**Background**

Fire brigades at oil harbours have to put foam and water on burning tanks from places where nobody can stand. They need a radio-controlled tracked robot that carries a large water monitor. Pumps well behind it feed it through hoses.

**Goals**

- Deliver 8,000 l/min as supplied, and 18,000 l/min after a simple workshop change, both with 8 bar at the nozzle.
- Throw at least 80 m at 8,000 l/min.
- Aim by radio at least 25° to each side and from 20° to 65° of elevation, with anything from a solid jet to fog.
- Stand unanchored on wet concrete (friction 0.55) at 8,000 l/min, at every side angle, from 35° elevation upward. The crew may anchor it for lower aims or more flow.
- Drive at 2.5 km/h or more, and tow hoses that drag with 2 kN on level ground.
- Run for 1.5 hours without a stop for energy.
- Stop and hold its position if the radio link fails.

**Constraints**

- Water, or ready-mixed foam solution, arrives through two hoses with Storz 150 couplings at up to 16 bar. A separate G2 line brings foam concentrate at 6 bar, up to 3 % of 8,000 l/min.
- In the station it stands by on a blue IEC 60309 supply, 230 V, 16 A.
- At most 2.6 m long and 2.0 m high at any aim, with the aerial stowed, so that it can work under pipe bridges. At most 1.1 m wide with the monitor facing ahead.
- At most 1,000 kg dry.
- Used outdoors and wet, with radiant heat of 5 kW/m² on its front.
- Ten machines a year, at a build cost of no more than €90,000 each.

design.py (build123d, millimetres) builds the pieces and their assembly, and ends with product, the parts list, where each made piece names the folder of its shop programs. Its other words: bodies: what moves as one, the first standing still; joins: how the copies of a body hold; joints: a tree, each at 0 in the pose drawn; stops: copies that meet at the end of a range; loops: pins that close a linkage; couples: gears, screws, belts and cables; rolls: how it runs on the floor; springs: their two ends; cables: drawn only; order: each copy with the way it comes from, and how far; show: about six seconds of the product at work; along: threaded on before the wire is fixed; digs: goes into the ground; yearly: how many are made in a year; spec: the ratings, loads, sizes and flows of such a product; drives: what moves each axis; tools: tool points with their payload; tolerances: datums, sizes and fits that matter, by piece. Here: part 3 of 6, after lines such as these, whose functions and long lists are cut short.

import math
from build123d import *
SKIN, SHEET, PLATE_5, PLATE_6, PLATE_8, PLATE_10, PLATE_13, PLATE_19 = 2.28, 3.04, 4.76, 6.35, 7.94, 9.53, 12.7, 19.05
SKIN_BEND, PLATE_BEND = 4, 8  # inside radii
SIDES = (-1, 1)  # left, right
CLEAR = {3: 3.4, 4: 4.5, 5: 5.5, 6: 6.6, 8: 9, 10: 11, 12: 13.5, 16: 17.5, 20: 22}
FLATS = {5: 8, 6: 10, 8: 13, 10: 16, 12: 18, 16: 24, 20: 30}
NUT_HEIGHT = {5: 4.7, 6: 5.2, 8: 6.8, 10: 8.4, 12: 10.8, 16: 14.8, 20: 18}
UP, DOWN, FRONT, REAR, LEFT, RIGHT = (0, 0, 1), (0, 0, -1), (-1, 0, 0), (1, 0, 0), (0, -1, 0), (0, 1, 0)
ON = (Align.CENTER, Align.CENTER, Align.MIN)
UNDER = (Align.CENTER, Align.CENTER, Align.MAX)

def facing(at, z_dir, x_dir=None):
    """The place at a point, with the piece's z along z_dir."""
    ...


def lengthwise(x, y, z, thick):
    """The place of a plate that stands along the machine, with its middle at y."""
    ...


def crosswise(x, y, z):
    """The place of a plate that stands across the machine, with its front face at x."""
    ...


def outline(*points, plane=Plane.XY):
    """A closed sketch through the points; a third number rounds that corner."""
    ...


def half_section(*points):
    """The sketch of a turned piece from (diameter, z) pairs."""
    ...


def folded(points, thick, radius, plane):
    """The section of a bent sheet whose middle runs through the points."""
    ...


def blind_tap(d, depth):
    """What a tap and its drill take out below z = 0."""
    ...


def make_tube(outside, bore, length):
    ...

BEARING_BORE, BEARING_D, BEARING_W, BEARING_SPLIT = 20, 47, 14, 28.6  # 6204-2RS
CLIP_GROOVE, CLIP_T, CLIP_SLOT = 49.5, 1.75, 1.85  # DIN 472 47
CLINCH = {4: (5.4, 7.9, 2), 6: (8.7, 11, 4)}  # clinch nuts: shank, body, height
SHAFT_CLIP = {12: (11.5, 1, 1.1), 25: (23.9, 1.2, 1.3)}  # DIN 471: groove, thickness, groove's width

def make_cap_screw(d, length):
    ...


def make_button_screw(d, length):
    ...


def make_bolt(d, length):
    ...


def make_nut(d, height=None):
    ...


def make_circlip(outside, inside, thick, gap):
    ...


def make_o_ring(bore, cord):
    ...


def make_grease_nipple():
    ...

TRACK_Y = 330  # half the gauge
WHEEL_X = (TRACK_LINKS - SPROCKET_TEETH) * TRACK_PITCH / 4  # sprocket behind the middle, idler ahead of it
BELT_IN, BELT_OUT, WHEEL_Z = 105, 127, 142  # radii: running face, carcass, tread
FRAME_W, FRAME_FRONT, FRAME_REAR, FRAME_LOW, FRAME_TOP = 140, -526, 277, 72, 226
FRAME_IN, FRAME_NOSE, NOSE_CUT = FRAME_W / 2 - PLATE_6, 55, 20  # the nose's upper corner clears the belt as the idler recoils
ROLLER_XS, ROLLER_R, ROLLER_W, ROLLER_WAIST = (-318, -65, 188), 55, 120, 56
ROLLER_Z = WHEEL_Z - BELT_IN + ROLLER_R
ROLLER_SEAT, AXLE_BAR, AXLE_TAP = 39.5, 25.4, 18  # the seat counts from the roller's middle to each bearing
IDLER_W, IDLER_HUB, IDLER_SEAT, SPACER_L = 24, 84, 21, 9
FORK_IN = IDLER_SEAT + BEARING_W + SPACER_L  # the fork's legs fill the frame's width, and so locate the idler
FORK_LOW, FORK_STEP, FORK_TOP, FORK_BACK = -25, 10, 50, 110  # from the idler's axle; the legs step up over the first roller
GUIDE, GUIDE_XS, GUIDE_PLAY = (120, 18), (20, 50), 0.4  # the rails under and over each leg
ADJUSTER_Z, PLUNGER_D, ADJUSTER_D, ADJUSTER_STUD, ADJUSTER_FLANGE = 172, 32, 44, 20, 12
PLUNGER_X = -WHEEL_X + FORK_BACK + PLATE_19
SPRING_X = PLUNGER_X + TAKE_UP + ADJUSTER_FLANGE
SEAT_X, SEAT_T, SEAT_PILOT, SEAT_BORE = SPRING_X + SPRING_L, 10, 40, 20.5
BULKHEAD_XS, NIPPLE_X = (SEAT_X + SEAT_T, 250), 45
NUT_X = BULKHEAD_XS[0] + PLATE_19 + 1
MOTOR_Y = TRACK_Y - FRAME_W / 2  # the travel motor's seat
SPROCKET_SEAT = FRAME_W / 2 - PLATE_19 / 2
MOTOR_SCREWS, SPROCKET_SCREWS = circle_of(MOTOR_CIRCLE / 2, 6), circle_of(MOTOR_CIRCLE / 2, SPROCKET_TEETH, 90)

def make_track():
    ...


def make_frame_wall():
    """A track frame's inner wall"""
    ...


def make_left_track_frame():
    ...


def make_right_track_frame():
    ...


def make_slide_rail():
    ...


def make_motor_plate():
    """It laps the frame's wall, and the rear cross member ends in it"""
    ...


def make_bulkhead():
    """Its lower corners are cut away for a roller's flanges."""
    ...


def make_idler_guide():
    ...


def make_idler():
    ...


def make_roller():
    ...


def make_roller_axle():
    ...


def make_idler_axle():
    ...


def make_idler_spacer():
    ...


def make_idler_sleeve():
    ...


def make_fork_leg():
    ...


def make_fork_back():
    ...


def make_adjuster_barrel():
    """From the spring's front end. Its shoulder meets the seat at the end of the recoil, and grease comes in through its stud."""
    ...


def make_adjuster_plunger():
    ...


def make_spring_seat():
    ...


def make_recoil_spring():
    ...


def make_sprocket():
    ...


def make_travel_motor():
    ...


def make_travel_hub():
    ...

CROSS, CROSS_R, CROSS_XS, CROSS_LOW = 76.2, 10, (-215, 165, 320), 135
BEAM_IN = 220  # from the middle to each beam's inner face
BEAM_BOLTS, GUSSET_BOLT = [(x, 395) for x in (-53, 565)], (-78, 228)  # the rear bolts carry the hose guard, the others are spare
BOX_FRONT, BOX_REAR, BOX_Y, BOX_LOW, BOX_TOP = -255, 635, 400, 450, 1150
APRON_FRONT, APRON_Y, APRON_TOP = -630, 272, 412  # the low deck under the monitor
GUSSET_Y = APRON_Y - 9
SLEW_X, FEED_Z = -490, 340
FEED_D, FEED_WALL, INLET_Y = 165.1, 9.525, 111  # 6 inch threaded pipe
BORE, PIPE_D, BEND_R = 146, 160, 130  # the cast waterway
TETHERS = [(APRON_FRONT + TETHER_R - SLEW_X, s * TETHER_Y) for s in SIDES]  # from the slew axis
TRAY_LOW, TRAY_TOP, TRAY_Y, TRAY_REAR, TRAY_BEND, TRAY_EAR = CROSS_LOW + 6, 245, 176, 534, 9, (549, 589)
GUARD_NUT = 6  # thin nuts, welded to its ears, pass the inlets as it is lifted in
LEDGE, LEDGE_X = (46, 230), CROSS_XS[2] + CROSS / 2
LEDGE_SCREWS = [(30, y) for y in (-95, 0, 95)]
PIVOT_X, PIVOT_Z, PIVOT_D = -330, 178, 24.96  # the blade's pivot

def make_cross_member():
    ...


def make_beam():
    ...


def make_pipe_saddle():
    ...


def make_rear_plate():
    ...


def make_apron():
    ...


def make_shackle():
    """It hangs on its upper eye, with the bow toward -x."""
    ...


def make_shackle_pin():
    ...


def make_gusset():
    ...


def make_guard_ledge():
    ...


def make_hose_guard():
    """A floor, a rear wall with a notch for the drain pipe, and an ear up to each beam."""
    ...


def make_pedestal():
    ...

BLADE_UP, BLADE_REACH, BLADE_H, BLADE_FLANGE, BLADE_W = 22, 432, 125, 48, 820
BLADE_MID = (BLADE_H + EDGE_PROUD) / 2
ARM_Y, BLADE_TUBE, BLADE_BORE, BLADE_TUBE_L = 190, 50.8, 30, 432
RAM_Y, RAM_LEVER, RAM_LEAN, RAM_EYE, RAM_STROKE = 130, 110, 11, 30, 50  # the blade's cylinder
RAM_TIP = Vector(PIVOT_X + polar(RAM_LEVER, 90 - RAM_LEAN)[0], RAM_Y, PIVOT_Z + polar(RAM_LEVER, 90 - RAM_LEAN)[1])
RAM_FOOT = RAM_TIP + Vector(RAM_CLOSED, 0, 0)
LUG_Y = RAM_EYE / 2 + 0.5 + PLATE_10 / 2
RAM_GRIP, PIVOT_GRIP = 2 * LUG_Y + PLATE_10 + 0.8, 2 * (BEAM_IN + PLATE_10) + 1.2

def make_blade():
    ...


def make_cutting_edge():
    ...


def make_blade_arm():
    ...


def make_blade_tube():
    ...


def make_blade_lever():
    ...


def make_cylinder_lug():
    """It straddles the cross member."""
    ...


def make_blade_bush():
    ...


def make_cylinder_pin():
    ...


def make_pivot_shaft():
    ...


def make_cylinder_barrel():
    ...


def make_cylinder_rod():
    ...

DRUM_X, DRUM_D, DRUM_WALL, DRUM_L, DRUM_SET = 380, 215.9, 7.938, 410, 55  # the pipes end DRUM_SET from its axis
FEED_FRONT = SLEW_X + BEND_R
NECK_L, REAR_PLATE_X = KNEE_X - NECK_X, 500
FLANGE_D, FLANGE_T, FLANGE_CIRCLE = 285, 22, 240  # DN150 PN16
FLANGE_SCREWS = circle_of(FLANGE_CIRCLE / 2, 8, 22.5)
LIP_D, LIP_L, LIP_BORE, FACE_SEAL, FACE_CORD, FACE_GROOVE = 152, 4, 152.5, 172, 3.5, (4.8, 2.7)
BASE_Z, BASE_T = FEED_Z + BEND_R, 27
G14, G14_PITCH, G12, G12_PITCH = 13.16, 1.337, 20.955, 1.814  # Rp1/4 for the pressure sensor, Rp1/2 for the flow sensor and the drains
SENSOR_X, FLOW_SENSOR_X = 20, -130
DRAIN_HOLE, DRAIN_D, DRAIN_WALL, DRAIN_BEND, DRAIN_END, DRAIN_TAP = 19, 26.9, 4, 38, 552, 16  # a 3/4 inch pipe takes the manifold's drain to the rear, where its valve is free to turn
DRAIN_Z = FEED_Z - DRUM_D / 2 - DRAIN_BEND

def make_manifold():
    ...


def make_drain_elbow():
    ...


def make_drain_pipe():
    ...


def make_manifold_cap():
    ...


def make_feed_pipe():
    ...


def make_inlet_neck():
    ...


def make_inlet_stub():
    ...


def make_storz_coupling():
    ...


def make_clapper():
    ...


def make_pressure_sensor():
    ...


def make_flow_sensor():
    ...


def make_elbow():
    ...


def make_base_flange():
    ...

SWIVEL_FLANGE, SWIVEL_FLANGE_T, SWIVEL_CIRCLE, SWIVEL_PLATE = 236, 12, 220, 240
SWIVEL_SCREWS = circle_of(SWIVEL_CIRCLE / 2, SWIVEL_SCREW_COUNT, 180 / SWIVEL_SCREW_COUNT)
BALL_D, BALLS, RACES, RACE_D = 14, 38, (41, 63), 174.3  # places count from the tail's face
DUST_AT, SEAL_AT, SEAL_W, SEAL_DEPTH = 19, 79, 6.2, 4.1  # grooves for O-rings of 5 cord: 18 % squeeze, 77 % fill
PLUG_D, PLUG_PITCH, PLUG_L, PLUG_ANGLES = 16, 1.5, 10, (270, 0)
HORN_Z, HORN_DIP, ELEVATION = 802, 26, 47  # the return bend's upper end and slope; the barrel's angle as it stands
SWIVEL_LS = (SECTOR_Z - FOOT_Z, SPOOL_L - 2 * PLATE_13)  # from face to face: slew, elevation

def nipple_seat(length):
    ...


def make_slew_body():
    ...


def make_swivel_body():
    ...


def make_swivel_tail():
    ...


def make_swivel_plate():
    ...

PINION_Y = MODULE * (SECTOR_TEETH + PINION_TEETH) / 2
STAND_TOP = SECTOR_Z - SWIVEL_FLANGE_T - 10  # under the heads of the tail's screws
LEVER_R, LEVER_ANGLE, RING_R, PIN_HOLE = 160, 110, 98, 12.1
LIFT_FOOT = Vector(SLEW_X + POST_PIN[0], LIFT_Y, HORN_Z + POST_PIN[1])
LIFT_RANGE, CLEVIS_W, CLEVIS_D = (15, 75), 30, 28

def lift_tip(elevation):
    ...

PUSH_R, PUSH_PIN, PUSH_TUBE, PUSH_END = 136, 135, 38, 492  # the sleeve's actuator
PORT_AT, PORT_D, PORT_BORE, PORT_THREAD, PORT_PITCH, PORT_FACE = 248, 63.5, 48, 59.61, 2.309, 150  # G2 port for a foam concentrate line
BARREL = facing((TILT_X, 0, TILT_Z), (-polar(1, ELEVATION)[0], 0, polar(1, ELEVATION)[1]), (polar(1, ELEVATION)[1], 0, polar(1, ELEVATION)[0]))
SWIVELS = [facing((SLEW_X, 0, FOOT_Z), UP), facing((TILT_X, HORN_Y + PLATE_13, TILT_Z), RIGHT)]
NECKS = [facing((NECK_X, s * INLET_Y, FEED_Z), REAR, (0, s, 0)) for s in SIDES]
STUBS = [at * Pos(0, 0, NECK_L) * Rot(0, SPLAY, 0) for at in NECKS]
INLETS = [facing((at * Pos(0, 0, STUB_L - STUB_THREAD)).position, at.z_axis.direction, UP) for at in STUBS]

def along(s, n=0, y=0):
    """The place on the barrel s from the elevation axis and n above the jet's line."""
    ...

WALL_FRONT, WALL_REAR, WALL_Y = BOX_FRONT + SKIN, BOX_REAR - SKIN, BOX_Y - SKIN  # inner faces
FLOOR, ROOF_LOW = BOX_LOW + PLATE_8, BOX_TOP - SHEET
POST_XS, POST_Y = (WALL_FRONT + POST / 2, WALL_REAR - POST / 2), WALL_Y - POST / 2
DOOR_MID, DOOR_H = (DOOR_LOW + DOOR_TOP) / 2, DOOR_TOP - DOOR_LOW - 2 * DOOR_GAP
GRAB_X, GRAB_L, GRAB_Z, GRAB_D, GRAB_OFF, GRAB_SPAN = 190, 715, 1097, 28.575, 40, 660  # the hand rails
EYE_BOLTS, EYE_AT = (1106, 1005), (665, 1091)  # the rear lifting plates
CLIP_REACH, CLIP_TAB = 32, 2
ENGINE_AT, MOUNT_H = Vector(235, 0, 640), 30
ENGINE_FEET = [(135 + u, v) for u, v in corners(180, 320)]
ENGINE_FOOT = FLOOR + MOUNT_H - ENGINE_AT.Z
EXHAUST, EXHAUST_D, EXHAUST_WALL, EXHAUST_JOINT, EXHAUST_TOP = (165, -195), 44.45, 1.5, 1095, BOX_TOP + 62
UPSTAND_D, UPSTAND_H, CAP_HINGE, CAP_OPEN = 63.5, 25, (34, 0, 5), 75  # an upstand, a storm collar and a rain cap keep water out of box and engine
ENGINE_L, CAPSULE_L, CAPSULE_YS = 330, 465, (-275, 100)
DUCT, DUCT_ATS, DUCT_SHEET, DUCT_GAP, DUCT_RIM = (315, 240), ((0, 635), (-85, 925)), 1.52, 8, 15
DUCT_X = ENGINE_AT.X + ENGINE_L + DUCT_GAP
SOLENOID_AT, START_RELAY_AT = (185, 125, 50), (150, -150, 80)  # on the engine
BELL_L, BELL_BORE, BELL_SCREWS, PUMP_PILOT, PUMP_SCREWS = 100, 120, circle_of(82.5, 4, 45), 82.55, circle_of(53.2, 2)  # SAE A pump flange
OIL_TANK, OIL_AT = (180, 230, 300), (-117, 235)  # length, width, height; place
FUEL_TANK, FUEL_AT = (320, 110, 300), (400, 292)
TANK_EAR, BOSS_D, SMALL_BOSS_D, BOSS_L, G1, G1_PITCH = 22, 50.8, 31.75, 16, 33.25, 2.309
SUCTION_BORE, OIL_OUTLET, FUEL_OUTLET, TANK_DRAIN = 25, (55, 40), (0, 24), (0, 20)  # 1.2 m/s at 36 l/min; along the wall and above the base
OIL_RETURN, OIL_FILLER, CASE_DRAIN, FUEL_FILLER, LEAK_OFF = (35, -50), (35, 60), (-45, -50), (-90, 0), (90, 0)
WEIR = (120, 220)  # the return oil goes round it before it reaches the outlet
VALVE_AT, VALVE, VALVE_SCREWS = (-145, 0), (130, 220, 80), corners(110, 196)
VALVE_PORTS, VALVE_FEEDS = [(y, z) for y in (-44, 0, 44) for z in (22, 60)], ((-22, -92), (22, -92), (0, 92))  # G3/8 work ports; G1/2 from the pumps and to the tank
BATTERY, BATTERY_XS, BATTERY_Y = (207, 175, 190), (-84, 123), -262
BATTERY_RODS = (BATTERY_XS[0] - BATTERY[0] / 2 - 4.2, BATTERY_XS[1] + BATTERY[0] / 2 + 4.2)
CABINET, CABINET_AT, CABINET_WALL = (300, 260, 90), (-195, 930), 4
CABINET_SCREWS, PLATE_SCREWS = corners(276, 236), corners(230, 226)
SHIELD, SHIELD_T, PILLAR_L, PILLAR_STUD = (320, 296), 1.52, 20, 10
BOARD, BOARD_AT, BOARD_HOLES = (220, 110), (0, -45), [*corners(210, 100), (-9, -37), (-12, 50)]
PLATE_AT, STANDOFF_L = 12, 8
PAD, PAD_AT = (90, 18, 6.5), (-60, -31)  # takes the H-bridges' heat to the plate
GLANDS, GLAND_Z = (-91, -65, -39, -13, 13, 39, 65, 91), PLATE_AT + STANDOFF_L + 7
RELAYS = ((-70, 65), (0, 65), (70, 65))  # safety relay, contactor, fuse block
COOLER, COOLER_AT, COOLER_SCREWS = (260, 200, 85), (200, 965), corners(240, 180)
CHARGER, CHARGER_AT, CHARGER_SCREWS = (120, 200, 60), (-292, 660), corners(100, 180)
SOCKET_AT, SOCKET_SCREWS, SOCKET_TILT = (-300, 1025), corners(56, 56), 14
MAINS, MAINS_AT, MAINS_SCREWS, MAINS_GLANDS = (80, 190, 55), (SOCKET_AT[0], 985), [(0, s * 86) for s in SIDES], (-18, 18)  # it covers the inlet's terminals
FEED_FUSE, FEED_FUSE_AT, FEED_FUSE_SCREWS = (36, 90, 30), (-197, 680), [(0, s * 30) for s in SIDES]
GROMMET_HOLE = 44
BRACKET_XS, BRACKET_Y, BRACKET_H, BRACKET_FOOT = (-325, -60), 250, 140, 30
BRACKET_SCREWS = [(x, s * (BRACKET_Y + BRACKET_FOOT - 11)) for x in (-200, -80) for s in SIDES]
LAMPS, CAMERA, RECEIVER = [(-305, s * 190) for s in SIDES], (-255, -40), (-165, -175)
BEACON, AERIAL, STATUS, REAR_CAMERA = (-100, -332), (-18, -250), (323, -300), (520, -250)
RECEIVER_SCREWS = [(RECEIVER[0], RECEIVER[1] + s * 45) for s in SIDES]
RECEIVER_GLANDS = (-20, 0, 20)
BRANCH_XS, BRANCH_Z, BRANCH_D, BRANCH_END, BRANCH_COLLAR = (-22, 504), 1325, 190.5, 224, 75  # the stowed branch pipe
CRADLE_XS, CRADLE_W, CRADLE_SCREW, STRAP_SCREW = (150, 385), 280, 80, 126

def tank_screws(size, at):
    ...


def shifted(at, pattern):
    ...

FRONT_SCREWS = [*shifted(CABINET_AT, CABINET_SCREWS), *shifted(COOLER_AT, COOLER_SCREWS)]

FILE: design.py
def make_p_clip(d, reach, screw, lift):
    """It grips along z; its tab points to y and bears on the plane x = lift."""
    with BuildPart() as clip:
        with BuildSketch():
            Circle(d / 2 + 0.9)
            with Locations((lift, 0)):
                Rectangle(CLIP_TAB, reach + 9, align=(Align.MAX, Align.MIN))
            Circle(d / 2, mode=Mode.SUBTRACT)
        extrude(amount=8, both=True)
        with Locations(facing((0, reach, 0), REAR)):
            Hole(CLEAR[screw] / 2)
    return clip.part


# ---------------------------------------------------------------- power unit
def keyed_shaft(d, length, key):
    with BuildPart() as shaft:
        Cylinder(d / 2, length, align=ON)
        Box(d / 2 + key / 2.5, key, length, align=(Align.MIN, Align.CENTER, Align.MIN))
    return shaft.part


def make_engine():
    """The crankshaft lies on x, with its output at the origin."""
    intake, outlet = (facing((ENGINE_L, y, z - ENGINE_AT.Z), REAR, RIGHT) for y, z in DUCT_ATS)
    rim, exhaust = [size + 2 * DUCT_RIM for size in DUCT], Vector(*EXHAUST, EXHAUST_JOINT) - ENGINE_AT
    with BuildPart() as engine:
        with Locations((0, 0, -15)):
            Box(260, 250, 250, align=(Align.MIN, Align.CENTER, Align.CENTER))  # crankcase
        with Locations((ENGINE_L - CAPSULE_L, CAPSULE_YS[0], outlet.position.Z)):
            Box(CAPSULE_L, CAPSULE_YS[1] - CAPSULE_YS[0], rim[1], align=(Align.MIN, Align.MIN, Align.CENTER))  # capsule
        fillet(engine.edges().filter_by(Axis.X), 12)
        with Locations(*[(x, 0, ENGINE_FOOT) for x in sorted({u for u, _ in ENGINE_FEET})]):
            Box(56, 376, 14, align=ON)
        with Locations((150, 0, 100)):
            Box(220, 170, 60, align=ON)  # the cylinder's cowl
        with Locations(facing((260, 0, 0), REAR)):
            Cylinder(165, ENGINE_L - 270, align=ON)  # flywheel, fan and alternator
        with Locations(intake):
            Box(*rim, 10, align=UNDER)
            Hole(105, 22)
        with Locations(outlet):
            Box(DUCT[0] - 20, DUCT[1] - 20, 30, align=UNDER, mode=Mode.SUBTRACT)
        with Locations(facing((110, -150, 40), REAR)):
            Cylinder(40, 150, align=ON)  # starter
        with Locations(START_RELAY_AT):
            Box(30, 30, 44)
        with Locations(facing(SOLENOID_AT, RIGHT)):
            Cylinder(17, 50, align=ON)  # fuel solenoid
        with Locations(facing((125, CAPSULE_YS[1], 320), RIGHT)):
            Cylinder(65, 105, align=ON)  # air cleaner
        with Locations(exhaust):
            Cylinder(EXHAUST_D / 2, 40, align=UNDER)
            Hole(EXHAUST_D / 2 - EXHAUST_WALL, 45)
        with Locations(facing((0, 0, 0), FRONT)):
            Cylinder(BELL_BORE / 2 - 0.04, 5, align=ON)
            Hole(12.55, 150)
            with Locations(*BELL_SCREWS):
                Hole(5, 18)
        with Locations(*[(u, v, ENGINE_FOOT + 14) for u, v in ENGINE_FEET]):
            Hole(CLEAR[10] / 2, 14)
    return engine.part


def make_crankshaft():
    with BuildPart() as shaft:
        Cylinder(12.5, 149.9, align=UNDER)
        Cylinder(12.5, 5.1, align=ON)
        with Locations((0, 0, 5.1)):
            add(keyed_shaft(25, 40, 8))
    return shaft.part


def make_coupling():
    with BuildPart() as coupling:
        revolve(half_section((0, 8), (56, 8), (56, 30), (66, 30), (66, 60), (56, 60), (56, 82), (0, 82)), Axis.Z)
        add(keyed_shaft(25.02, 45.1, 8.02), mode=Mode.SUBTRACT)
        with Locations((0, 0, BELL_L - 45)):
            add(keyed_shaft(16.02, 40, 5.02), mode=Mode.SUBTRACT)
    return coupling.part


def make_bell_housing():
    with BuildPart() as bell:
        revolve(half_section((BELL_BORE + 2, 0), (196, 0), (196, 12), (140, 12), (140, BELL_L - 2), (136, BELL_L), (PUMP_PILOT + 2, BELL_L), (PUMP_PILOT, BELL_L - 1),
                             (PUMP_PILOT, BELL_L - 16), (BELL_BORE, BELL_L - 16), (BELL_BORE, 1)), Axis.Z)
        with Locations(*[(*p, 12) for p in BELL_SCREWS]):
            Hole(CLEAR[10] / 2)
        with Locations(*[(*p, BELL_L) for p in PUMP_SCREWS]):
            Hole(5, 16)  # M10
    return bell.part


PUMP_PORTS = (55, 130)


def make_pump():
    with BuildPart() as pump:
        with BuildSketch():
            SlotOverall(132, 90)
            with Locations(*PUMP_SCREWS):
                Circle(CLEAR[10] / 2, mode=Mode.SUBTRACT)
        extrude(amount=14)
        with BuildSketch(Plane.XY.offset(14)):
            RectangleRounded(84, 96, 18)
        extrude(amount=156)
        Cylinder(PUMP_PILOT / 2 - 0.03, 6, align=UNDER)
        with Locations(facing((0, 48, PUMP_PORTS[0]), RIGHT)):
            Cylinder(22, 12, align=ON)  # G1 suction port
        with Locations(*[facing((0, -48, z), LEFT) for z in PUMP_PORTS]):
            Cylinder(15, 12, align=ON)  # G1/2 pressure ports
        with Locations(facing((0, 0, -6), DOWN)):
            Hole(8.05, 100)
    return pump.part


def make_pump_shaft():
    with BuildPart() as shaft:
        with Locations((0, 0, -45)):
            add(keyed_shaft(16, 38.9, 5))
        with Locations((0, 0, -6.1)):
            Cylinder(8, 100, align=ON)
    return shaft.part


def make_mount_plate():
    with BuildPart() as plate:
        Cylinder(25, 2.5, align=ON)
        Cylinder(5, 28, align=UNDER)
    return plate.part


def make_mount_rubber():
    with BuildPart() as rubber:
        Cylinder(25, MOUNT_H - 5, align=ON)
    return rubber.part


def make_tail_pipe():
    return make_tube(EXHAUST_D, EXHAUST_D - 2 * EXHAUST_WALL, EXHAUST_TOP - EXHAUST_JOINT)


def make_exhaust_clamp():
    with BuildPart() as clamp:
        with BuildSketch():
            Circle(EXHAUST_D / 2 + 1.5)
            with Locations((EXHAUST_D / 2 + 6, 0)):
                RectangleRounded(18, 22, 3)  # its lugs and screws
            Circle(EXHAUST_D / 2, mode=Mode.SUBTRACT)
        extrude(amount=30, both=True)
    return clamp.part


def make_upstand():
    return make_tube(UPSTAND_D, UPSTAND_D - 2 * EXHAUST_WALL, UPSTAND_H)


def make_storm_collar():
    """It hangs over the upstand, with room for the engine to shake."""
    with BuildPart() as collar:
        revolve(half_section((EXHAUST_D, 17), (EXHAUST_D, 7), (80, 3), (80, -12), (82, -12), (82, 4), (EXHAUST_D + 3, 8), (EXHAUST_D + 3, 17)), Axis.Z)
    return collar.part


def make_rain_cap():
    x, _, z = CAP_HINGE
    with BuildPart() as cap:
        with Locations((0, 0, -1)):
            Cylinder(EXHAUST_D / 2 + 1.5, 16, align=UNDER)
        with BuildSketch(Plane.XZ.offset(-7)):
            add(outline((20, -17), (x + 5, -10), (x + 5, z + 5, 4), (x - 5, z + 5, 4), (x - 5, -1), (20, -1)))
        extrude(amount=14)
        with Locations((x + 5, 0, z)):
            Box(28, 6.4, 44, mode=Mode.SUBTRACT)
        Hole(EXHAUST_D / 2)
        with Locations(facing(CAP_HINGE, RIGHT)):
            Cylinder(2, 14)
    return cap.part


def make_rain_flap():
    """The exhaust lifts it; its tail nearly balances it."""
    x, _, z = CAP_HINGE
    with BuildPart() as flap:
        Cylinder(26, 2, align=ON)
        with BuildSketch(Plane.XZ):
            add(outline((0, 2), (x - 5, 2), (x - 4, z - 4), (x + 26, z - 4, 3), (x + 26, z + 8, 3), (x - 4, z + 4)))
            with Locations((x, z)):
                Circle(2.1, mode=Mode.SUBTRACT)
        extrude(amount=3, both=True)
    return flap.part


PORT, SMALL_PORT = 35, 22  # the holes behind the bosses


def tank_base(size):
    with BuildPart() as base:
        with BuildSketch():
            RectangleRounded(size[0] + 2 * TANK_EAR + 20, size[1] + 14, 5)
            with Locations(*tank_screws(size, (0, 0))):
                Circle(CLEAR[8] / 2, mode=Mode.SUBTRACT)
            with Locations(TANK_DRAIN):
                Circle(SMALL_PORT / 2, mode=Mode.SUBTRACT)
        extrude(amount=SHEET)
    return base.part


def tank_shell(size, outlet, d):
    """The long wall with the outlet, which faces -y, and the two short walls."""
    x, y = (max(size[:2]) - SHEET) / 2, min(size[:2]) / 2
    with BuildPart() as shell:
        extrude(folded([(-x, y), (-x, SHEET / 2 - y), (x, SHEET / 2 - y), (x, y)], SHEET, SKIN_BEND, Plane.XY), size[2] - SHEET, UP)
        with Locations(facing((outlet[0], -y, outlet[1]), LEFT)):
            Hole(d / 2, SHEET)
    return shell.part


def tank_back(size):
    with BuildPart() as back:
        Box(max(size[:2]), size[2] - SHEET, SHEET, align=(Align.CENTER, Align.MIN, Align.MIN))
    return back.part


def tank_lid(size, *holes):
    with BuildPart() as lid:
        with BuildSketch():
            RectangleRounded(size[0] + 12, size[1] + 12, 5)
            for at, d in holes:
                with Locations(at):
                    Circle(d / 2, mode=Mode.SUBTRACT)
        extrude(amount=SHEET)
    return lid.part


def make_oil_tank_base():
    return tank_base(OIL_TANK)


def make_oil_tank_shell():
    return tank_shell(OIL_TANK, OIL_OUTLET, PORT)


def make_oil_tank_back():
    return tank_back(OIL_TANK)


def make_oil_tank_lid():
    return tank_lid(OIL_TANK, (OIL_RETURN, PORT), (OIL_FILLER, 44), (CASE_DRAIN, SMALL_PORT))


def make_oil_tank_weir():
    with BuildPart() as weir:
        Box(*WEIR, SHEET, align=(Align.MAX, Align.MIN, Align.MIN))
    return weir.part


def make_fuel_tank_base():
    return tank_base(FUEL_TANK)


def make_fuel_tank_shell():
    return tank_shell(FUEL_TANK, FUEL_OUTLET, SMALL_PORT)


def make_fuel_tank_back():
    return tank_back(FUEL_TANK)


def make_fuel_tank_lid():
    return tank_lid(FUEL_TANK, (FUEL_FILLER, 44), (LEAK_OFF, SMALL_PORT))


def make_tank_boss():
    return make_tube(BOSS_D, G1, BOSS_L)


def make_small_boss():
    return make_tube(SMALL_BOSS_D, G12, BOSS_L)


def make_hose_tail(thread, flats, bore):
    with BuildPart() as tail:
        Cylinder(thread / 2, 14, align=UNDER)
        with BuildSketch():
            RegularPolygon(flats / 2, 6, major_radius=False)
        extrude(amount=12)
        Hole(bore / 2)
    return tail.part


def make_filler():
    with BuildPart() as filler:
        revolve(half_section((44, 0), (50, 0), (50, 25), (72, 25), (72, 48, 6), (0, 48), (0, -200), (5, -200), (5, 40), (44, 40)), Axis.Z)
    return filler.part


def make_oil_filter():
    with BuildPart() as can:
        revolve(half_section((0, -240), (26, -240), (26, -14), (G1, -14), (G1, 0), (46, 0), (46, 8), (76, 8, 3), (76, 100, 8), (0, 100)), Axis.Z)
    return can.part


def make_valve_block():
    with BuildPart() as block:
        Box(*VALVE, align=ON)
        with Locations(*[(0, y, VALVE[2]) for y in (-44, 0, 44)]):
            Box(70, 42, 52, align=ON)  # proportional valves
            with Locations(facing((0, 0, 28), REAR)):
                Cylinder(19, 126)  # their coils
        with Locations(*[facing((VALVE[0] / 2, *p), REAR) for p in VALVE_PORTS], *[Pos(*p, VALVE[2]) for p in VALVE_FEEDS]):
            Cylinder(13, 8, align=ON)  # ports
        with Locations(*[(*p, VALVE[2]) for p in VALVE_SCREWS]):
            Hole(CLEAR[8] / 2)
    return block.part


def screwed_case(size, screws):
    """A bought case that stands on z = 0 and is held by M6 screws from behind."""
    with BuildPart() as case:
        with BuildSketch():
            RectangleRounded(*size[:2], 8)
        extrude(amount=size[2])
        with Locations(*[facing((*p, 0), DOWN) for p in screws]):
            Hole(3, 12)
    return case.part


def make_oil_cooler():
    with BuildPart() as cooler:
        add(screwed_case(COOLER, COOLER_SCREWS))
        Box(COOLER[0] - 44, COOLER[1] - 36, 10, align=ON, mode=Mode.SUBTRACT)  # the core's face
        with BuildSketch(Plane.XY.offset(COOLER[2])):
            for r in range(90, 30, -14):
                Circle(r)
                Circle(r - 8, mode=Mode.SUBTRACT)
        extrude(amount=-30, mode=Mode.SUBTRACT)  # the fan's guard
    return cooler.part


# ---------------------------------------------------------------- electrics
POLES, POLE_FUSES = [(s * 78, -55) for s in SIDES], (32, 62)


def make_battery():
    with BuildPart() as battery:
        with BuildSketch():
            RectangleRounded(*BATTERY[:2], 6)
        extrude(amount=BATTERY[2])
        with Locations(*[(*p, BATTERY[2]) for p in POLES]):
            Cylinder(9, 16, align=ON)
    return battery.part


def make_battery_tray():
    y = (BATTERY[1] + SHEET) / 2 + SKIN_BEND
    with BuildPart() as tray:
        extrude(folded([(-y, 30), (-y, SHEET / 2), (y, SHEET / 2), (y, 30)], SHEET, SKIN_BEND, Plane.YZ), BATTERY[0] - 8, both=True)
    return tray.part


def make_battery_clamp():
    span = BATTERY_RODS[1] - BATTERY_RODS[0]
    with BuildPart() as clamp:
        extrude(folded([(-24, 22), (-24, SHEET / 2), (24, SHEET / 2), (24, 22)], SHEET, SKIN_BEND, Plane.YZ), span / 2 + 14, both=True)
        with Locations(*[(s * span / 2, 0, SHEET) for s in SIDES]):
            Hole(CLEAR[8] / 2)
    return clamp.part


def make_threaded_rod(d, length):
    with BuildPart() as rod:
        Cylinder(d / 2, length, align=UNDER)
    return rod.part


def make_cabinet():
    w, h, deep = CABINET
    with BuildPart() as case:
        add(screwed_case(CABINET, CABINET_SCREWS))
        with BuildSketch(Plane.XY.offset(deep)):
            RectangleRounded(w - 2 * CABINET_WALL, h - 2 * CABINET_WALL, 4)
            with Locations(*[(u + math.copysign(4, u), v + math.copysign(4, v)) for u, v in CABINET_SCREWS]):
                RectangleRounded(24, 24, 6, mode=Mode.SUBTRACT)
        extrude(amount=CABINET_WALL - deep, mode=Mode.SUBTRACT)
        with Locations(*[(*p, PLATE_AT) for p in PLATE_SCREWS]):
            Cylinder(6, PLATE_AT - CABINET_WALL, align=UNDER)
            Hole(2, 8)
        with Locations(*[(*p, deep) for p in CABINET_SCREWS]):
            Hole(3, 12)
        with Locations(*[facing((u, -h / 2, GLAND_Z), LEFT) for u in GLANDS], facing((0, h / 2, 60), RIGHT)):
            Cylinder(11, 16, align=ON)  # cable glands
            Cylinder(6.5, 40, mode=Mode.SUBTRACT)
    return case.part


def make_heat_shield():
    with BuildPart() as shield:
        with BuildSketch():
            RectangleRounded(*SHIELD, 8)
            with Locations(*CABINET_SCREWS):
                Circle(CLEAR[6] / 2, mode=Mode.SUBTRACT)
        extrude(amount=SHIELD_T)
    return shield.part


def make_pillar():
    with BuildPart() as pillar:
        with BuildSketch():
            RegularPolygon(FLATS[6] / 2, 6, major_radius=False)
        extrude(amount=PILLAR_L)
        Cylinder(3, PILLAR_STUD, align=UNDER)
        with Locations((0, 0, PILLAR_L)):
            Hole(3, PILLAR_STUD + 2)
    return pillar.part


def make_cabinet_lid():
    with BuildPart() as lid:
        with BuildSketch():
            RectangleRounded(*CABINET[:2], 8)
            with Locations(*CABINET_SCREWS):
                Circle(CLEAR[6] / 2, mode=Mode.SUBTRACT)
        extrude(amount=CABINET_WALL)
    return lid.part


RELAY_SCREWS = [(u, v + s * 36) for u, v in RELAYS for s in SIDES]


def make_mounting_plate():
    with BuildPart() as plate:
        with BuildSketch():
            RectangleRounded(250, 244, 5)
            for places, d in ((PLATE_SCREWS, CLEAR[4]), (shifted(BOARD_AT, BOARD_HOLES), 4.2), (RELAY_SCREWS, CLINCH[4][0])):
                with Locations(*places):
                    Circle(d / 2, mode=Mode.SUBTRACT)
        extrude(amount=SKIN)
    return plate.part


def make_relay(width, high):
    with BuildPart() as relay:
        Box(width, 84, SKIN, align=ON)
        Box(width, 60, high, align=ON)
        with Locations(*[(0, s * 36, SKIN) for s in SIDES]):
            Hole(CLEAR[4] / 2)
    return relay.part


def make_controller_board():
    with BuildPart() as board:
        with BuildSketch():
            Rectangle(*BOARD)
            with Locations(*BOARD_HOLES):
                Circle(1.6, mode=Mode.SUBTRACT)
        extrude(amount=1.6)
    return board.part


def make_thermal_pad():
    with BuildPart() as pad:
        Box(*PAD, align=ON)
    return pad.part


def make_battery_fuses():
    """A terminal clamp on the plus pole that carries two fuses."""
    with BuildPart() as fuses:
        with BuildSketch():
            with Locations((32, 0)):
                RectangleRounded(96, 28, 6)
            Circle(9, mode=Mode.SUBTRACT)
        extrude(amount=14)
        with Locations(*[(x, 0, 14) for x in POLE_FUSES]):
            Box(22, 22, 16, align=ON)
    return fuses.part


def make_charger():
    with BuildPart() as charger:
        add(screwed_case(CHARGER, CHARGER_SCREWS))
        with Locations((0, 0, CHARGER[2])), GridLocations(14, 0, 7, 1):
            Box(8, CHARGER[1], 12, align=UNDER, mode=Mode.SUBTRACT)
    return charger.part


PLUG = Pos(0, 5, 42) * Rot(90 - SOCKET_TILT, 0, 0)  # the charging inlet's mouth, which points down and out


def make_charging_inlet():
    with BuildPart() as inlet:
        add(screwed_case((74, 74, 14), SOCKET_SCREWS))
        Cylinder(24, 42, align=ON)
        Cylinder(18, 12, align=UNDER)  # terminals
        with Locations(PLUG):
            Sphere(27)
            Cylinder(27, 48, align=ON)
        with Locations(PLUG * Pos(0, 0, 48)):
            Hole(22, 28)
    return inlet.part


def make_mains_box():
    with BuildPart() as box:
        add(screwed_case(MAINS, MAINS_SCREWS))
        with Locations((0, SOCKET_AT[1] - MAINS_AT[1], 0)):
            Box(70, 70, 20, align=ON, mode=Mode.SUBTRACT)
        with Locations(*[facing((u, -MAINS[1] / 2, 25), LEFT) for u in MAINS_GLANDS]):
            Cylinder(9, 14, align=ON)  # cable glands
    return box.part


def make_weld_stud():
    with BuildPart() as stud:
        revolve(half_section((0, 0), (7.5, 0), (7.5, 1), (6, 1), (6, 19.4), (4.8, 20), (0, 20)), Axis.Z)
    return stud.part


def make_charging_plug():
    with BuildPart() as plug:
        revolve(half_section((0, 20), (44, 20), (44, 49), (56, 49), (56, 62), (48, 66), (44, 120), (32, 140), (24, 165), (0, 165)), Axis.Z)
    return plug.part


def panel_button(head):
    with BuildPart() as button:
        revolve(half_section((0, -14), (22, -14), (22, 0), (29.5, 0), (29.5, 11), (18, 11), (18, 20), (0, 20)), Axis.Z)
        with BuildSketch(Plane.XY.offset(20)):
            SlotOverall(*head) if head[0] > head[1] else Circle(head[0] / 2)
        extrude(amount=19)
        fillet(button.edges().group_by(Axis.Z)[-1], 6)
    return button.part


def make_key_switch():
    with BuildPart() as switch:
        revolve(half_section((0, -14), (22, -14), (22, 0), (30, 0), (30, 7.5), (27, 9), (19, 9), (19, 11), (0, 11)), Axis.Z)
        with Locations((0, 0, 11)):
            Box(2, 8, 12, align=ON)
        with BuildSketch(Plane.YZ):
            with Locations((0, 32)):
                RectangleRounded(24, 20, 7)  # its key
        extrude(amount=1, both=True)
    return switch.part


def make_contact_block():
    with BuildPart() as block:
        Box(32, 44, 45, align=UNDER)
        Hole(11, 13)
    return block.part


def make_grommet(wall):
    with BuildPart() as grommet:
        revolve(half_section((36, -3), (52, -3), (52, 0), (GROMMET_HOLE, 0), (GROMMET_HOLE, wall), (52, wall), (52, wall + 3), (36, wall + 3)), Axis.Z)
    return grommet.part


# ---------------------------------------------------------------- roof fittings
def make_lamp_bracket():
    leg, toe, top = BRACKET_Y - SHEET / 2, BRACKET_Y + BRACKET_FOOT, BRACKET_H - SHEET / 2
    front, rear = BRACKET_XS
    path = [(toe, SHEET / 2), (leg, SHEET / 2), (leg, top)]
    with BuildPart() as bracket:
        extrude(folded([*[(-u, v) for u, v in path], *path[::-1]], SHEET, SKIN_BEND, Plane.YZ.offset(front)), rear - front, REAR)
        with BuildSketch(Plane.XZ):
            add(outline((front - 1, -1), (-235, -1), (-235, 45), (front, BRACKET_H - 22), (front - 1, BRACKET_H - 22)))
            with Locations((-155, 62)):
                RectangleRounded(130, 78, 10)
        extrude(amount=toe, both=True, mode=Mode.SUBTRACT)
        with Locations(*[(*p, BRACKET_H) for p in (*LAMPS, CAMERA)]):
            Hole(CLEAR[16] / 2)
        with Locations(*[(*p, SHEET) for p in BRACKET_SCREWS]):
            Hole(CLEAR[6] / 2, SHEET)
    return bracket.part


def roof_fitting(*profile):
    """A bought fitting on an M16 stud."""
    with BuildPart() as fitting:
        revolve(half_section((0, -22), (16, -22), (16, 0), *profile), Axis.Z)  # the stud is hollow and takes the lead
    return fitting.part


def make_work_lamp():
    with BuildPart() as lamp:
        add(roof_fitting((32, 0), (32, 16), (0, 16)))
        with BuildSketch(Pos(-8, 0, 50) * Rot(0, -112, 0)):
            RectangleRounded(80, 110, 14)
        extrude(amount=17, both=True)
        with BuildSketch(Pos(-8, 0, 50) * Rot(0, -112, 0) * Pos(0, 0, 17)):
            RectangleRounded(66, 96, 8)
        extrude(amount=-2, mode=Mode.SUBTRACT)  # lens
    return lamp.part


def make_camera():
    with BuildPart() as camera:
        add(roof_fitting((56, 0), (56, 36), (92, 44), (92, 122, 22), (0, 122)))
        with Locations(facing((-38, 0, 80), FRONT)):
            Cylinder(22, 14, align=ON)
        with Locations(facing((-52, 0, 80), FRONT)):
            Hole(16, 3)
    return camera.part


def make_beacon():
    return roof_fitting((100, 0), (100, 20), (92, 22), (86, 96, 20), (0, 96))


def make_status_lamp():
    return roof_fitting((66, 0), (66, 26), (46, 34), (46, 185, 12), (0, 185))


def make_rear_camera():
    with BuildPart() as camera:
        add(roof_fitting((34, 0), (34, 50), (22, 56), (22, 88), (0, 88)))
        with Locations(facing((18, 0, 90), REAR)):
            Cylinder(21, 70)
        fillet(camera.edges().filter_by(GeomType.CIRCLE).filter_by(lambda e: abs(e.radius - 21) < 0.01), 5)
    return camera.part


WHIP = [(0, 140), (6, 310), (42, 450), (92, 540), (175, 590), (268, 545), (318, 462)]


def make_aerial():
    with BuildPart() as aerial:
        add(roof_fitting((56, 0), (56, 20), (46, 26), (46, 132), (20, 146), (0, 146)))
        with BuildLine(Plane.XZ) as whip:
            Spline(*WHIP, tangents=((0, 1), (0.4, -0.9)))
        with BuildSketch(Plane.XY.offset(WHIP[0][1])):
            Circle(6)
        sweep(path=whip.line)
    return aerial.part


def make_receiver():
    with BuildPart() as receiver:
        add(screwed_case((90, 120, 92), [(0, y - RECEIVER[1]) for _, y in RECEIVER_SCREWS]))
        with Locations(*[facing((-45, y, 60), FRONT) for y in RECEIVER_GLANDS]):
            Cylinder(7.5, 12, align=ON)  # cable glands
    return receiver.part


def make_branch_pipe():
    return make_tube(BRANCH_D, BRANCH_D - 2 * PLATE_6, BRANCH_XS[1] - BRANCH_XS[0] - 2 * BRANCH_COLLAR)

def make_branch_collar():
    with BuildPart() as collar:
        revolve(half_section((BRANCH_D - 2 * PLATE_6, 0), (BRANCH_D + 12, 0), (BRANCH_D + 12, 14), (BRANCH_END, 26), (BRANCH_END, 44), (BRANCH_END - 16, 44), (BRANCH_END - 16, 56),
                             (BRANCH_END, 56), (BRANCH_END, BRANCH_COLLAR - 3), (BRANCH_END - 6, BRANCH_COLLAR), (BRANCH_D - 2 * PLATE_6, BRANCH_COLLAR)), Axis.Z)
    return collar.part


def make_bumper_ring():
    with BuildPart() as ring:
        revolve(half_section((BRANCH_END, 26), (BRANCH_END + 12, 26, 3), (BRANCH_END + 12, 70, 3), (BRANCH_END, 70), (BRANCH_END, 56), (BRANCH_END - 14, 56), (BRANCH_END - 14, 44), (BRANCH_END, 44)), Axis.Z)
    return ring.part


CRADLE_H, STRAP_GAP = BRANCH_Z - BOX_TOP - 40, 1.5


def make_cradle():
    half = CRADLE_W / 2
    with BuildPart() as cradle:
        with BuildSketch():
            add(outline((-CRADLE_SCREW - 16, 0), (CRADLE_SCREW + 16, 0), (CRADLE_SCREW + 16, 40, 20), (half, CRADLE_H - 40, 20), (half, CRADLE_H), (-half, CRADLE_H), (-half, CRADLE_H - 40, 20), (-CRADLE_SCREW - 16, 40, 20)))
            with Locations((0, BRANCH_Z - BOX_TOP)):
                Circle(BRANCH_D / 2, mode=Mode.SUBTRACT)
        extrude(amount=PLATE_19)
        with Locations(*[facing((s * CRADLE_SCREW, 0, PLATE_19 / 2), LEFT) for s in SIDES], *[facing((s * STRAP_SCREW, CRADLE_H, PLATE_19 / 2), RIGHT) for s in SIDES]):
            add(blind_tap(8, 20), mode=Mode.SUBTRACT)
    return cradle.part


def make_strap():
    r, foot = (BRANCH_D + SKIN) / 2, CRADLE_H + BOX_TOP - BRANCH_Z + STRAP_GAP + SKIN / 2
    with BuildPart() as strap:
        with BuildSketch():
            with BuildLine():
                CenterArc((0, 0), r, 0, 180)
                for s in SIDES:
                    FilletPolyline((s * r, 0), (s * r, foot), (s * CRADLE_W / 2, foot), radius=SKIN_BEND + SKIN / 2)
            trace(line_width=SKIN)
        extrude(amount=PLATE_19)
        with Locations(*[facing((s * STRAP_SCREW, foot, PLATE_19 / 2), RIGHT) for s in SIDES]):
            Hole(CLEAR[8] / 2, SKIN)
            Cylinder(CLEAR[8] / 2, SKIN, mode=Mode.SUBTRACT)
    return strap.part


def make_wing_screw():
    with BuildPart() as screw:
        revolve(half_section((0, -20), (6.5, -20), (8, -19.2), (8, 0), (16, 0), (12.5, 10), (0, 10)), Axis.Z)
        extrude(outline((-5, 2), (5, 2), (19.5, 10, 6), (19.5, 20, 4), (9, 20, 4), (3, 9), (-3, 9), (-9, 20, 4), (-19.5, 20, 4), (-19.5, 10, 6), plane=Plane.XZ), 2, both=True)
    return screw.part


def on_front(y, z):
    """The place on the front wall's inner face; x points to the right side, y up."""
    return facing((WALL_FRONT, y, z), REAR, RIGHT)


def on_rear(y, z, outside=False):
    return facing((BOX_REAR, y, z), REAR, RIGHT) if outside else facing((WALL_REAR, y, z), FRONT, LEFT)


DOORS = [facing((0, s * BOX_Y, DOOR_MID), (0, s, 0)) for s in SIDES]
CRANK = facing(ENGINE_AT, FRONT)
CASE = on_front(*CABINET_AT) * Pos(0, 0, 2 * PILLAR_L + SHIELD_T)


def copies(piece, places):
    return [piece.moved(place) for place in places]


if __name__ == "__main__":
    tracks = [s * TRACK_Y for s in SIDES]
    idlers = [facing((-WHEEL_X, y, WHEEL_Z), RIGHT) for y in tracks]
    rollers = [facing((x, y, ROLLER_Z), RIGHT) for y in tracks for x in ROLLER_XS]
    wheel_ends = [(wheel * Rot(turn, 0, 0), seat) for wheels, seat in ((idlers, IDLER_SEAT), (rollers, ROLLER_SEAT)) for wheel in wheels for turn in (180, 0)]
    motors = [facing((WHEEL_X, s * MOTOR_Y, WHEEL_Z), (0, s, 0), (-s, 0, 0)) for s in SIDES]
    guides = list(zip(GUIDE_XS, (FORK_LOW - GUIDE_PLAY - GUIDE[1] / 2, FORK_TOP + GUIDE_PLAY + GUIDE[1] / 2)))
    adjusters = [facing((SPRING_X, s * TRACK_Y, ADJUSTER_Z), REAR, (0, s, 0)) for s in SIDES]
    blade = facing((PIVOT_X, 0, PIVOT_Z), LEFT) * Rot(0, 0, -BLADE_UP)
    ram = facing(RAM_FOOT, FRONT)
    shackles = [Pos(SLEW_X + x, y, APRON_TOP) for x, y in TETHERS]
    fixings = [(facing((x, s * y, z), (0, s, 0)), thick) for s in SIDES
               for (x, z), y, thick in ((BEAM_BOLTS[0], BEAM_IN, PLATE_10), (BEAM_BOLTS[1], BEAM_IN - PLATE_5, PLATE_10 + PLATE_5), (*shifted((BOX_FRONT, APRON_TOP), [GUSSET_BOLT]), GUSSET_Y - PLATE_6 / 2, PLATE_6))]
    ram_pins = [facing(at + Vector(0, RAM_GRIP / 2, 0), RIGHT) for at in (RAM_TIP, RAM_FOOT)]
    pivot = facing((PIVOT_X, 0, PIVOT_Z), RIGHT)
    shaft_clips = [*[at * Pos(0, 0, -RAM_GRIP - SHAFT_CLIP[25][2]) for at in ram_pins], *[pivot * Rot(turn, 0, 0) * Pos(0, 0, PIVOT_GRIP / 2 + 0.05) for turn in (180, 0)]]
    tails = [at * Pos(0, 0, length) * Rot(180, 0, turn) for at, length, turn in zip(SWIVELS, SWIVEL_LS, (0, LEVER_ANGLE))]
    races = [at * Pos(0, 0, length - z) * Rot(0, 0, angle) for at, length in zip(SWIVELS, SWIVEL_LS) for z, angle in zip(RACES, PLUG_ANGLES)]
    swivel_faces = [SWIVELS[0], tails[0], SWIVELS[1], tails[1]]
    face_seal = Pos(0, 0, FACE_GROOVE[1] / 2)
    gearmotor = Pos(SLEW_X, PINION_Y, STAND_TOP - PLATE_10)
    pinion = gearmotor * Rot(0, 0, 90)
    actuator_pins = [facing(at - Vector(0, CLEVIS_W / 2, 0), LEFT) for at in (lift_tip(ELEVATION), LIFT_FOOT, along(PUSH_PIN, PUSH_R).position)]
    port = along(PORT_AT, -PORT_FACE) * Rot(0, -90, 0)
    posts = [(x, s * POST_Y) for x in POST_XS for s in SIDES]
    grabs = [facing((GRAB_X + k * GRAB_SPAN / 2, s * BOX_Y, GRAB_Z), (0, s, 0)) for s in SIDES for k in SIDES]
    eye_bolts = [facing((POST_XS[1], s * BOX_Y, z), (0, s, 0)) for s in SIDES for z in EYE_BOLTS]
    mounts = [Pos(ENGINE_AT.X + u, v, FLOOR) for u, v in ENGINE_FEET]
    oil, fuel = Pos(*OIL_AT, FLOOR + SHEET), Pos(*FUEL_AT, FLOOR + SHEET)
    bosses = [oil * facing((OIL_TANK[0] / 2, *OIL_OUTLET), REAR), oil * Pos(*OIL_RETURN, OIL_TANK[2])]
    small_bosses = [oil * Pos(*CASE_DRAIN, OIL_TANK[2]), fuel * Pos(*LEAK_OFF, FUEL_TANK[2]), fuel * facing((FUEL_OUTLET[0], -FUEL_TANK[1] / 2, FUEL_OUTLET[1]), LEFT),
                    *[tank * facing((*TANK_DRAIN, -SHEET), DOWN) for tank in (oil, fuel)]]
    ducts = [crosswise(DUCT_X, *at) for at in DUCT_ATS]
    battery_top = FLOOR + SHEET + BATTERY[2]
    behind = Pos(0, 0, -SKIN) * Rot(180, 0, 0)
    plate, socket = CASE * Pos(0, 0, PLATE_AT), on_rear(*SOCKET_AT, True)
    wall_screws = [at * behind for at in (*[on_front(*p) for p in FRONT_SCREWS], *[on_rear(*p) for p in shifted(CHARGER_AT, CHARGER_SCREWS)], *[socket * Pos(*p, 0) for p in SOCKET_SCREWS],
                                          *[on_rear(*p) for p in (*shifted(FEED_FUSE_AT, FEED_FUSE_SCREWS), *shifted(MAINS_AT, MAINS_SCREWS))])]
    roof_studs = [*[Pos(*p, BOX_TOP) for p in (BEACON, AERIAL, STATUS, REAR_CAMERA)], *[Pos(*p, BOX_TOP + BRACKET_H) for p in (*LAMPS, CAMERA)]]
    collars = [facing((x - s * BRANCH_COLLAR, 0, BRANCH_Z), (s, 0, 0)) for s, x in zip(SIDES, BRANCH_XS)]
    assembly = Compound(children=[
        *copies(make_track(), [facing((0, y, WHEEL_Z), LEFT) for y in tracks]),  # Rubber track
        Pos(0, -TRACK_Y, 0) * make_left_track_frame(),  # Left track frame-1
        Pos(0, TRACK_Y, 0) * make_right_track_frame(),  # Right track frame-1
        *copies(make_frame_wall(), [Pos(0, s * (MOTOR_Y + PLATE_6 / 2), 0) for s in SIDES]),  # Frame wall
        *copies(make_slide_rail(), [lengthwise(0, y, FRAME_TOP, PLATE_19) for y in tracks]),  # Slide rail
        *copies(make_motor_plate(), [lengthwise(WHEEL_X, s * (MOTOR_Y - PLATE_19 / 2), WHEEL_Z, PLATE_19) for s in SIDES]),  # Motor plate
        *copies(make_bulkhead(), [crosswise(x, y, ADJUSTER_Z) for y in tracks for x in BULKHEAD_XS]),  # Bulkhead
        *copies(make_idler_guide(), [lengthwise(u - WHEEL_X, y + s * (FRAME_IN - PLATE_13 / 2), WHEEL_Z + v, PLATE_13) for y in tracks for s in SIDES for u, v in guides]),  # Idler guide
        *copies(make_idler(), idlers),  # Idler
        *copies(make_idler_axle(), idlers),  # Idler axle
        *copies(make_idler_sleeve(), [at * Pos(0, 0, -IDLER_SEAT) for at in idlers]),  # Idler sleeve
        *copies(make_idler_spacer(), [at * Pos(0, 0, seat + BEARING_W) for at, seat in wheel_ends[:4]]),  # Idler spacer
        *copies(make_roller(), rollers),  # Roller
        *copies(make_roller_axle(), rollers),  # Roller axle
        *copies(make_bolt(10, 20), [at * Rot(turn, 0, 0) * Pos(0, 0, FRAME_W / 2) for at in rollers for turn in (180, 0)]),  # Axle bolt, thread lock
        *copies(make_tube(BEARING_SPLIT, BEARING_BORE, BEARING_W), [at * Pos(0, 0, seat) for at, seat in wheel_ends]),  # Bearing inner ring
        *copies(make_tube(BEARING_D, BEARING_SPLIT + 0.1, BEARING_W), [at * Pos(0, 0, seat) for at, seat in wheel_ends]),  # Bearing outer ring
        *copies(make_circlip(CLIP_GROOVE, 40.7, CLIP_T, 7.3), [at * Pos(0, 0, seat + BEARING_W) for at, seat in wheel_ends]),  # Bore circlip
        *copies(make_fork_leg(), [lengthwise(-WHEEL_X, y + s * (FORK_IN + PLATE_19 / 2), WHEEL_Z, PLATE_19) for y in tracks for s in SIDES]),  # Fork leg
        *copies(make_fork_back(), [crosswise(FORK_BACK - WHEEL_X, y, ADJUSTER_Z) for y in tracks]),  # Fork back
        *copies(make_adjuster_plunger(), [crosswise(PLUNGER_X, y, ADJUSTER_Z) for y in tracks]),  # Adjuster plunger
        *copies(make_adjuster_barrel(), adjusters),  # Adjuster barrel
        *copies(make_grease_nipple(), [facing((NIPPLE_X, s * (TRACK_Y + 6), ADJUSTER_Z), (0, s, 0)) for s in SIDES]),  # Adjuster nipple
        *copies(make_spring_seat(), [crosswise(SEAT_X, y, ADJUSTER_Z) for y in tracks]),  # Spring seat
        *copies(make_recoil_spring(), adjusters),  # Recoil spring
        *copies(make_nut(20), [crosswise(NUT_X + k * NUT_HEIGHT[20], y, ADJUSTER_Z) for y in tracks for k in (0, 1)]),  # Spring nut
        *copies(make_travel_motor(), motors),  # Travel motor
        *copies(make_travel_hub(), motors),  # Travel motor hub
        *copies(make_sprocket(), [at * Pos(0, 0, SPROCKET_SEAT) for at in motors]),  # Sprocket
        *copies(make_cap_screw(10, 35), [at * Pos(*p, -PLATE_19) * Rot(180, 0, 0) for at in motors for p in MOTOR_SCREWS]),  # Motor screw
        *copies(make_cap_screw(10, 35), [at * Pos(*p, SPROCKET_SEAT + PLATE_19) for at in motors for p in SPROCKET_SCREWS]),  # Sprocket screw
        *copies(make_cross_member(), [facing((x, -MOTOR_Y, CROSS_LOW + CROSS / 2), RIGHT) for x in CROSS_XS]),  # Cross member
        *copies(make_beam(), [lengthwise(0, s * (BEAM_IN + PLATE_10 / 2), 0, PLATE_10) for s in SIDES]),  # Beam
        *copies(make_pipe_saddle(), [crosswise(x - PLATE_10 / 2, 0, FEED_Z) for x in CROSS_XS[:2]]),  # Pipe saddle
        crosswise(REAR_PLATE_X, 0, 0) * make_rear_plate(),  # Rear plate-1
        Pos(SLEW_X, 0, APRON_TOP - PLATE_10) * make_apron(),  # Apron-1
        *copies(make_shackle(), shackles),  # Shackle
        *copies(make_shackle_pin(), shackles),  # Shackle pin
        *copies(make_gusset(), [lengthwise(BOX_FRONT, s * GUSSET_Y, APRON_TOP, PLATE_6) for s in SIDES]),  # Gusset
        *copies(make_bolt(12, 30), [at * Pos(0, 0, thick) for at, thick in fixings]),  # Fixing bolt, thread lock
        *copies(make_nut(12), [at * Rot(180, 0, 0) for k, (at, _) in enumerate(fixings) if k % 3 != 1]),  # Fixing nut
        *copies(make_nut(12, GUARD_NUT), [at * Rot(180, 0, 0) for at, _ in fixings[1::3]]),  # Guard nut
        Pos(LEDGE_X, 0, TRAY_LOW + PLATE_5) * make_guard_ledge(),  # Guard ledge-1
        Location() * make_hose_guard(),  # Hose guard-1
        *copies(make_button_screw(10, 16), [facing((LEDGE_X + x, y, TRAY_LOW), DOWN) for x, y in LEDGE_SCREWS]),  # Ledge screw, thread lock
        Pos(SLEW_X, 0, APRON_TOP) * Rot(0, 0, 45) * make_pedestal(),  # Pedestal-1
        blade * Pos(-BLADE_REACH, BLADE_MID - PIVOT_Z, 0) * make_blade(),  # Blade-1
        blade * Pos(-BLADE_REACH - PLATE_10, -PIVOT_Z, 0) * Rot(0, 90, 0) * make_cutting_edge(),  # Cutting edge-1
        *copies(make_blade_arm(), [blade * Pos(0, 0, -s * (ARM_Y - PLATE_19 / 2) - PLATE_19 / 2) for s in SIDES]),  # Blade arm
        blade * make_blade_tube(),  # Blade tube-1
        *copies(make_blade_lever(), [lengthwise(PIVOT_X, RAM_Y + s * LUG_Y, PIVOT_Z, PLATE_10) * Rot(0, 0, -RAM_LEAN) for s in SIDES]),  # Blade lever
        *copies(make_blade_bush(), [facing((PIVOT_X, s * BLADE_TUBE_L / 2, PIVOT_Z), (0, s, 0)) for s in SIDES]),  # Blade bush
        pivot * make_pivot_shaft(),  # Pivot shaft-1
        *copies(make_cylinder_lug(), [lengthwise(RAM_FOOT.X, RAM_Y + s * LUG_Y, RAM_FOOT.Z, PLATE_10) for s in SIDES]),  # Cylinder lug
        ram * make_cylinder_barrel(),  # Blade cylinder-1
        ram * make_cylinder_rod(),  # Blade cylinder rod-1
        *copies(make_cylinder_pin(), ram_pins),  # Cylinder pin
        *copies(make_circlip(30, SHAFT_CLIP[25][0], SHAFT_CLIP[25][1], 3), shaft_clips),  # Shaft circlip
        facing((DRUM_X, 0, FEED_Z), RIGHT) * make_manifold(),  # Manifold-1
        *copies(make_manifold_cap(), [facing((DRUM_X, s * DRUM_L / 2, FEED_Z), (0, s, 0)) for s in SIDES]),  # Manifold cap
        facing((FEED_FRONT, 0, FEED_Z), REAR, LEFT) * make_feed_pipe(),  # Feed pipe-1
        facing((SENSOR_X, -FEED_D / 2, FEED_Z), LEFT) * make_pressure_sensor(),  # Pressure sensor-1
        facing((FLOW_SENSOR_X, -FEED_D / 2, FEED_Z), LEFT) * make_flow_sensor(),  # Flow sensor-1
        facing((DRUM_X, 0, DRAIN_Z + DRAIN_BEND), DOWN) * make_drain_elbow(),  # Drain elbow-1
        facing((DRAIN_END, 0, DRAIN_Z), FRONT) * make_drain_pipe(),  # Drain pipe-1
        *copies(make_inlet_neck(), NECKS),  # Inlet neck
        *copies(make_inlet_stub(), STUBS),  # Inlet stub
        *copies(make_storz_coupling(), INLETS),  # Inlet coupling
        *copies(make_clapper(), INLETS),  # Inlet clapper
        *copies(make_elbow(), [facing((FEED_FRONT, 0, FEED_Z), FRONT, UP), facing((SLEW_X, 0, HORN_Z - BEND_R), UP, LEFT), BARREL * facing((0, -BEND_R, 0), RIGHT, UP)]),  # Elbow
        Pos(SLEW_X, 0, BASE_Z) * make_base_flange(),  # Base flange-1
        SWIVELS[0] * make_slew_body(),  # Slew body-1
        *copies(make_cap_screw(20, 45), [SWIVELS[0] * Pos(*p, FLANGE_T) for p in FLANGE_SCREWS]),  # Flange screw
        SWIVELS[1] * Pos(0, 0, -PLATE_13) * make_swivel_plate(),  # Swivel plate-1
        SWIVELS[1] * make_swivel_body(),  # Swivel body-1
        *copies(make_swivel_tail(), tails),  # Swivel tail
        *copies(make_o_ring(FACE_SEAL, FACE_CORD), [at * face_seal for at in swivel_faces]),  # Flange seal
        *copies(make_cap_screw(8, 25), [at * Pos(*p, SWIVEL_FLANGE_T) for at in swivel_faces[1:] for p in SWIVEL_SCREWS]),  # Swivel screw, thread lock
        *copies(make_o_ring(158, 5), [at * Pos(0, 0, SEAL_AT + SEAL_W / 2) for at in tails]),  # Swivel seal
        *copies(make_o_ring(166, 5), [at * Pos(0, 0, DUST_AT + SEAL_W / 2) for at in tails]),  # Dust seal
        *copies(make_grease_nipple(), [at * nipple_seat(length) for at, length in zip(SWIVELS, SWIVEL_LS)]),  # Swivel nipple
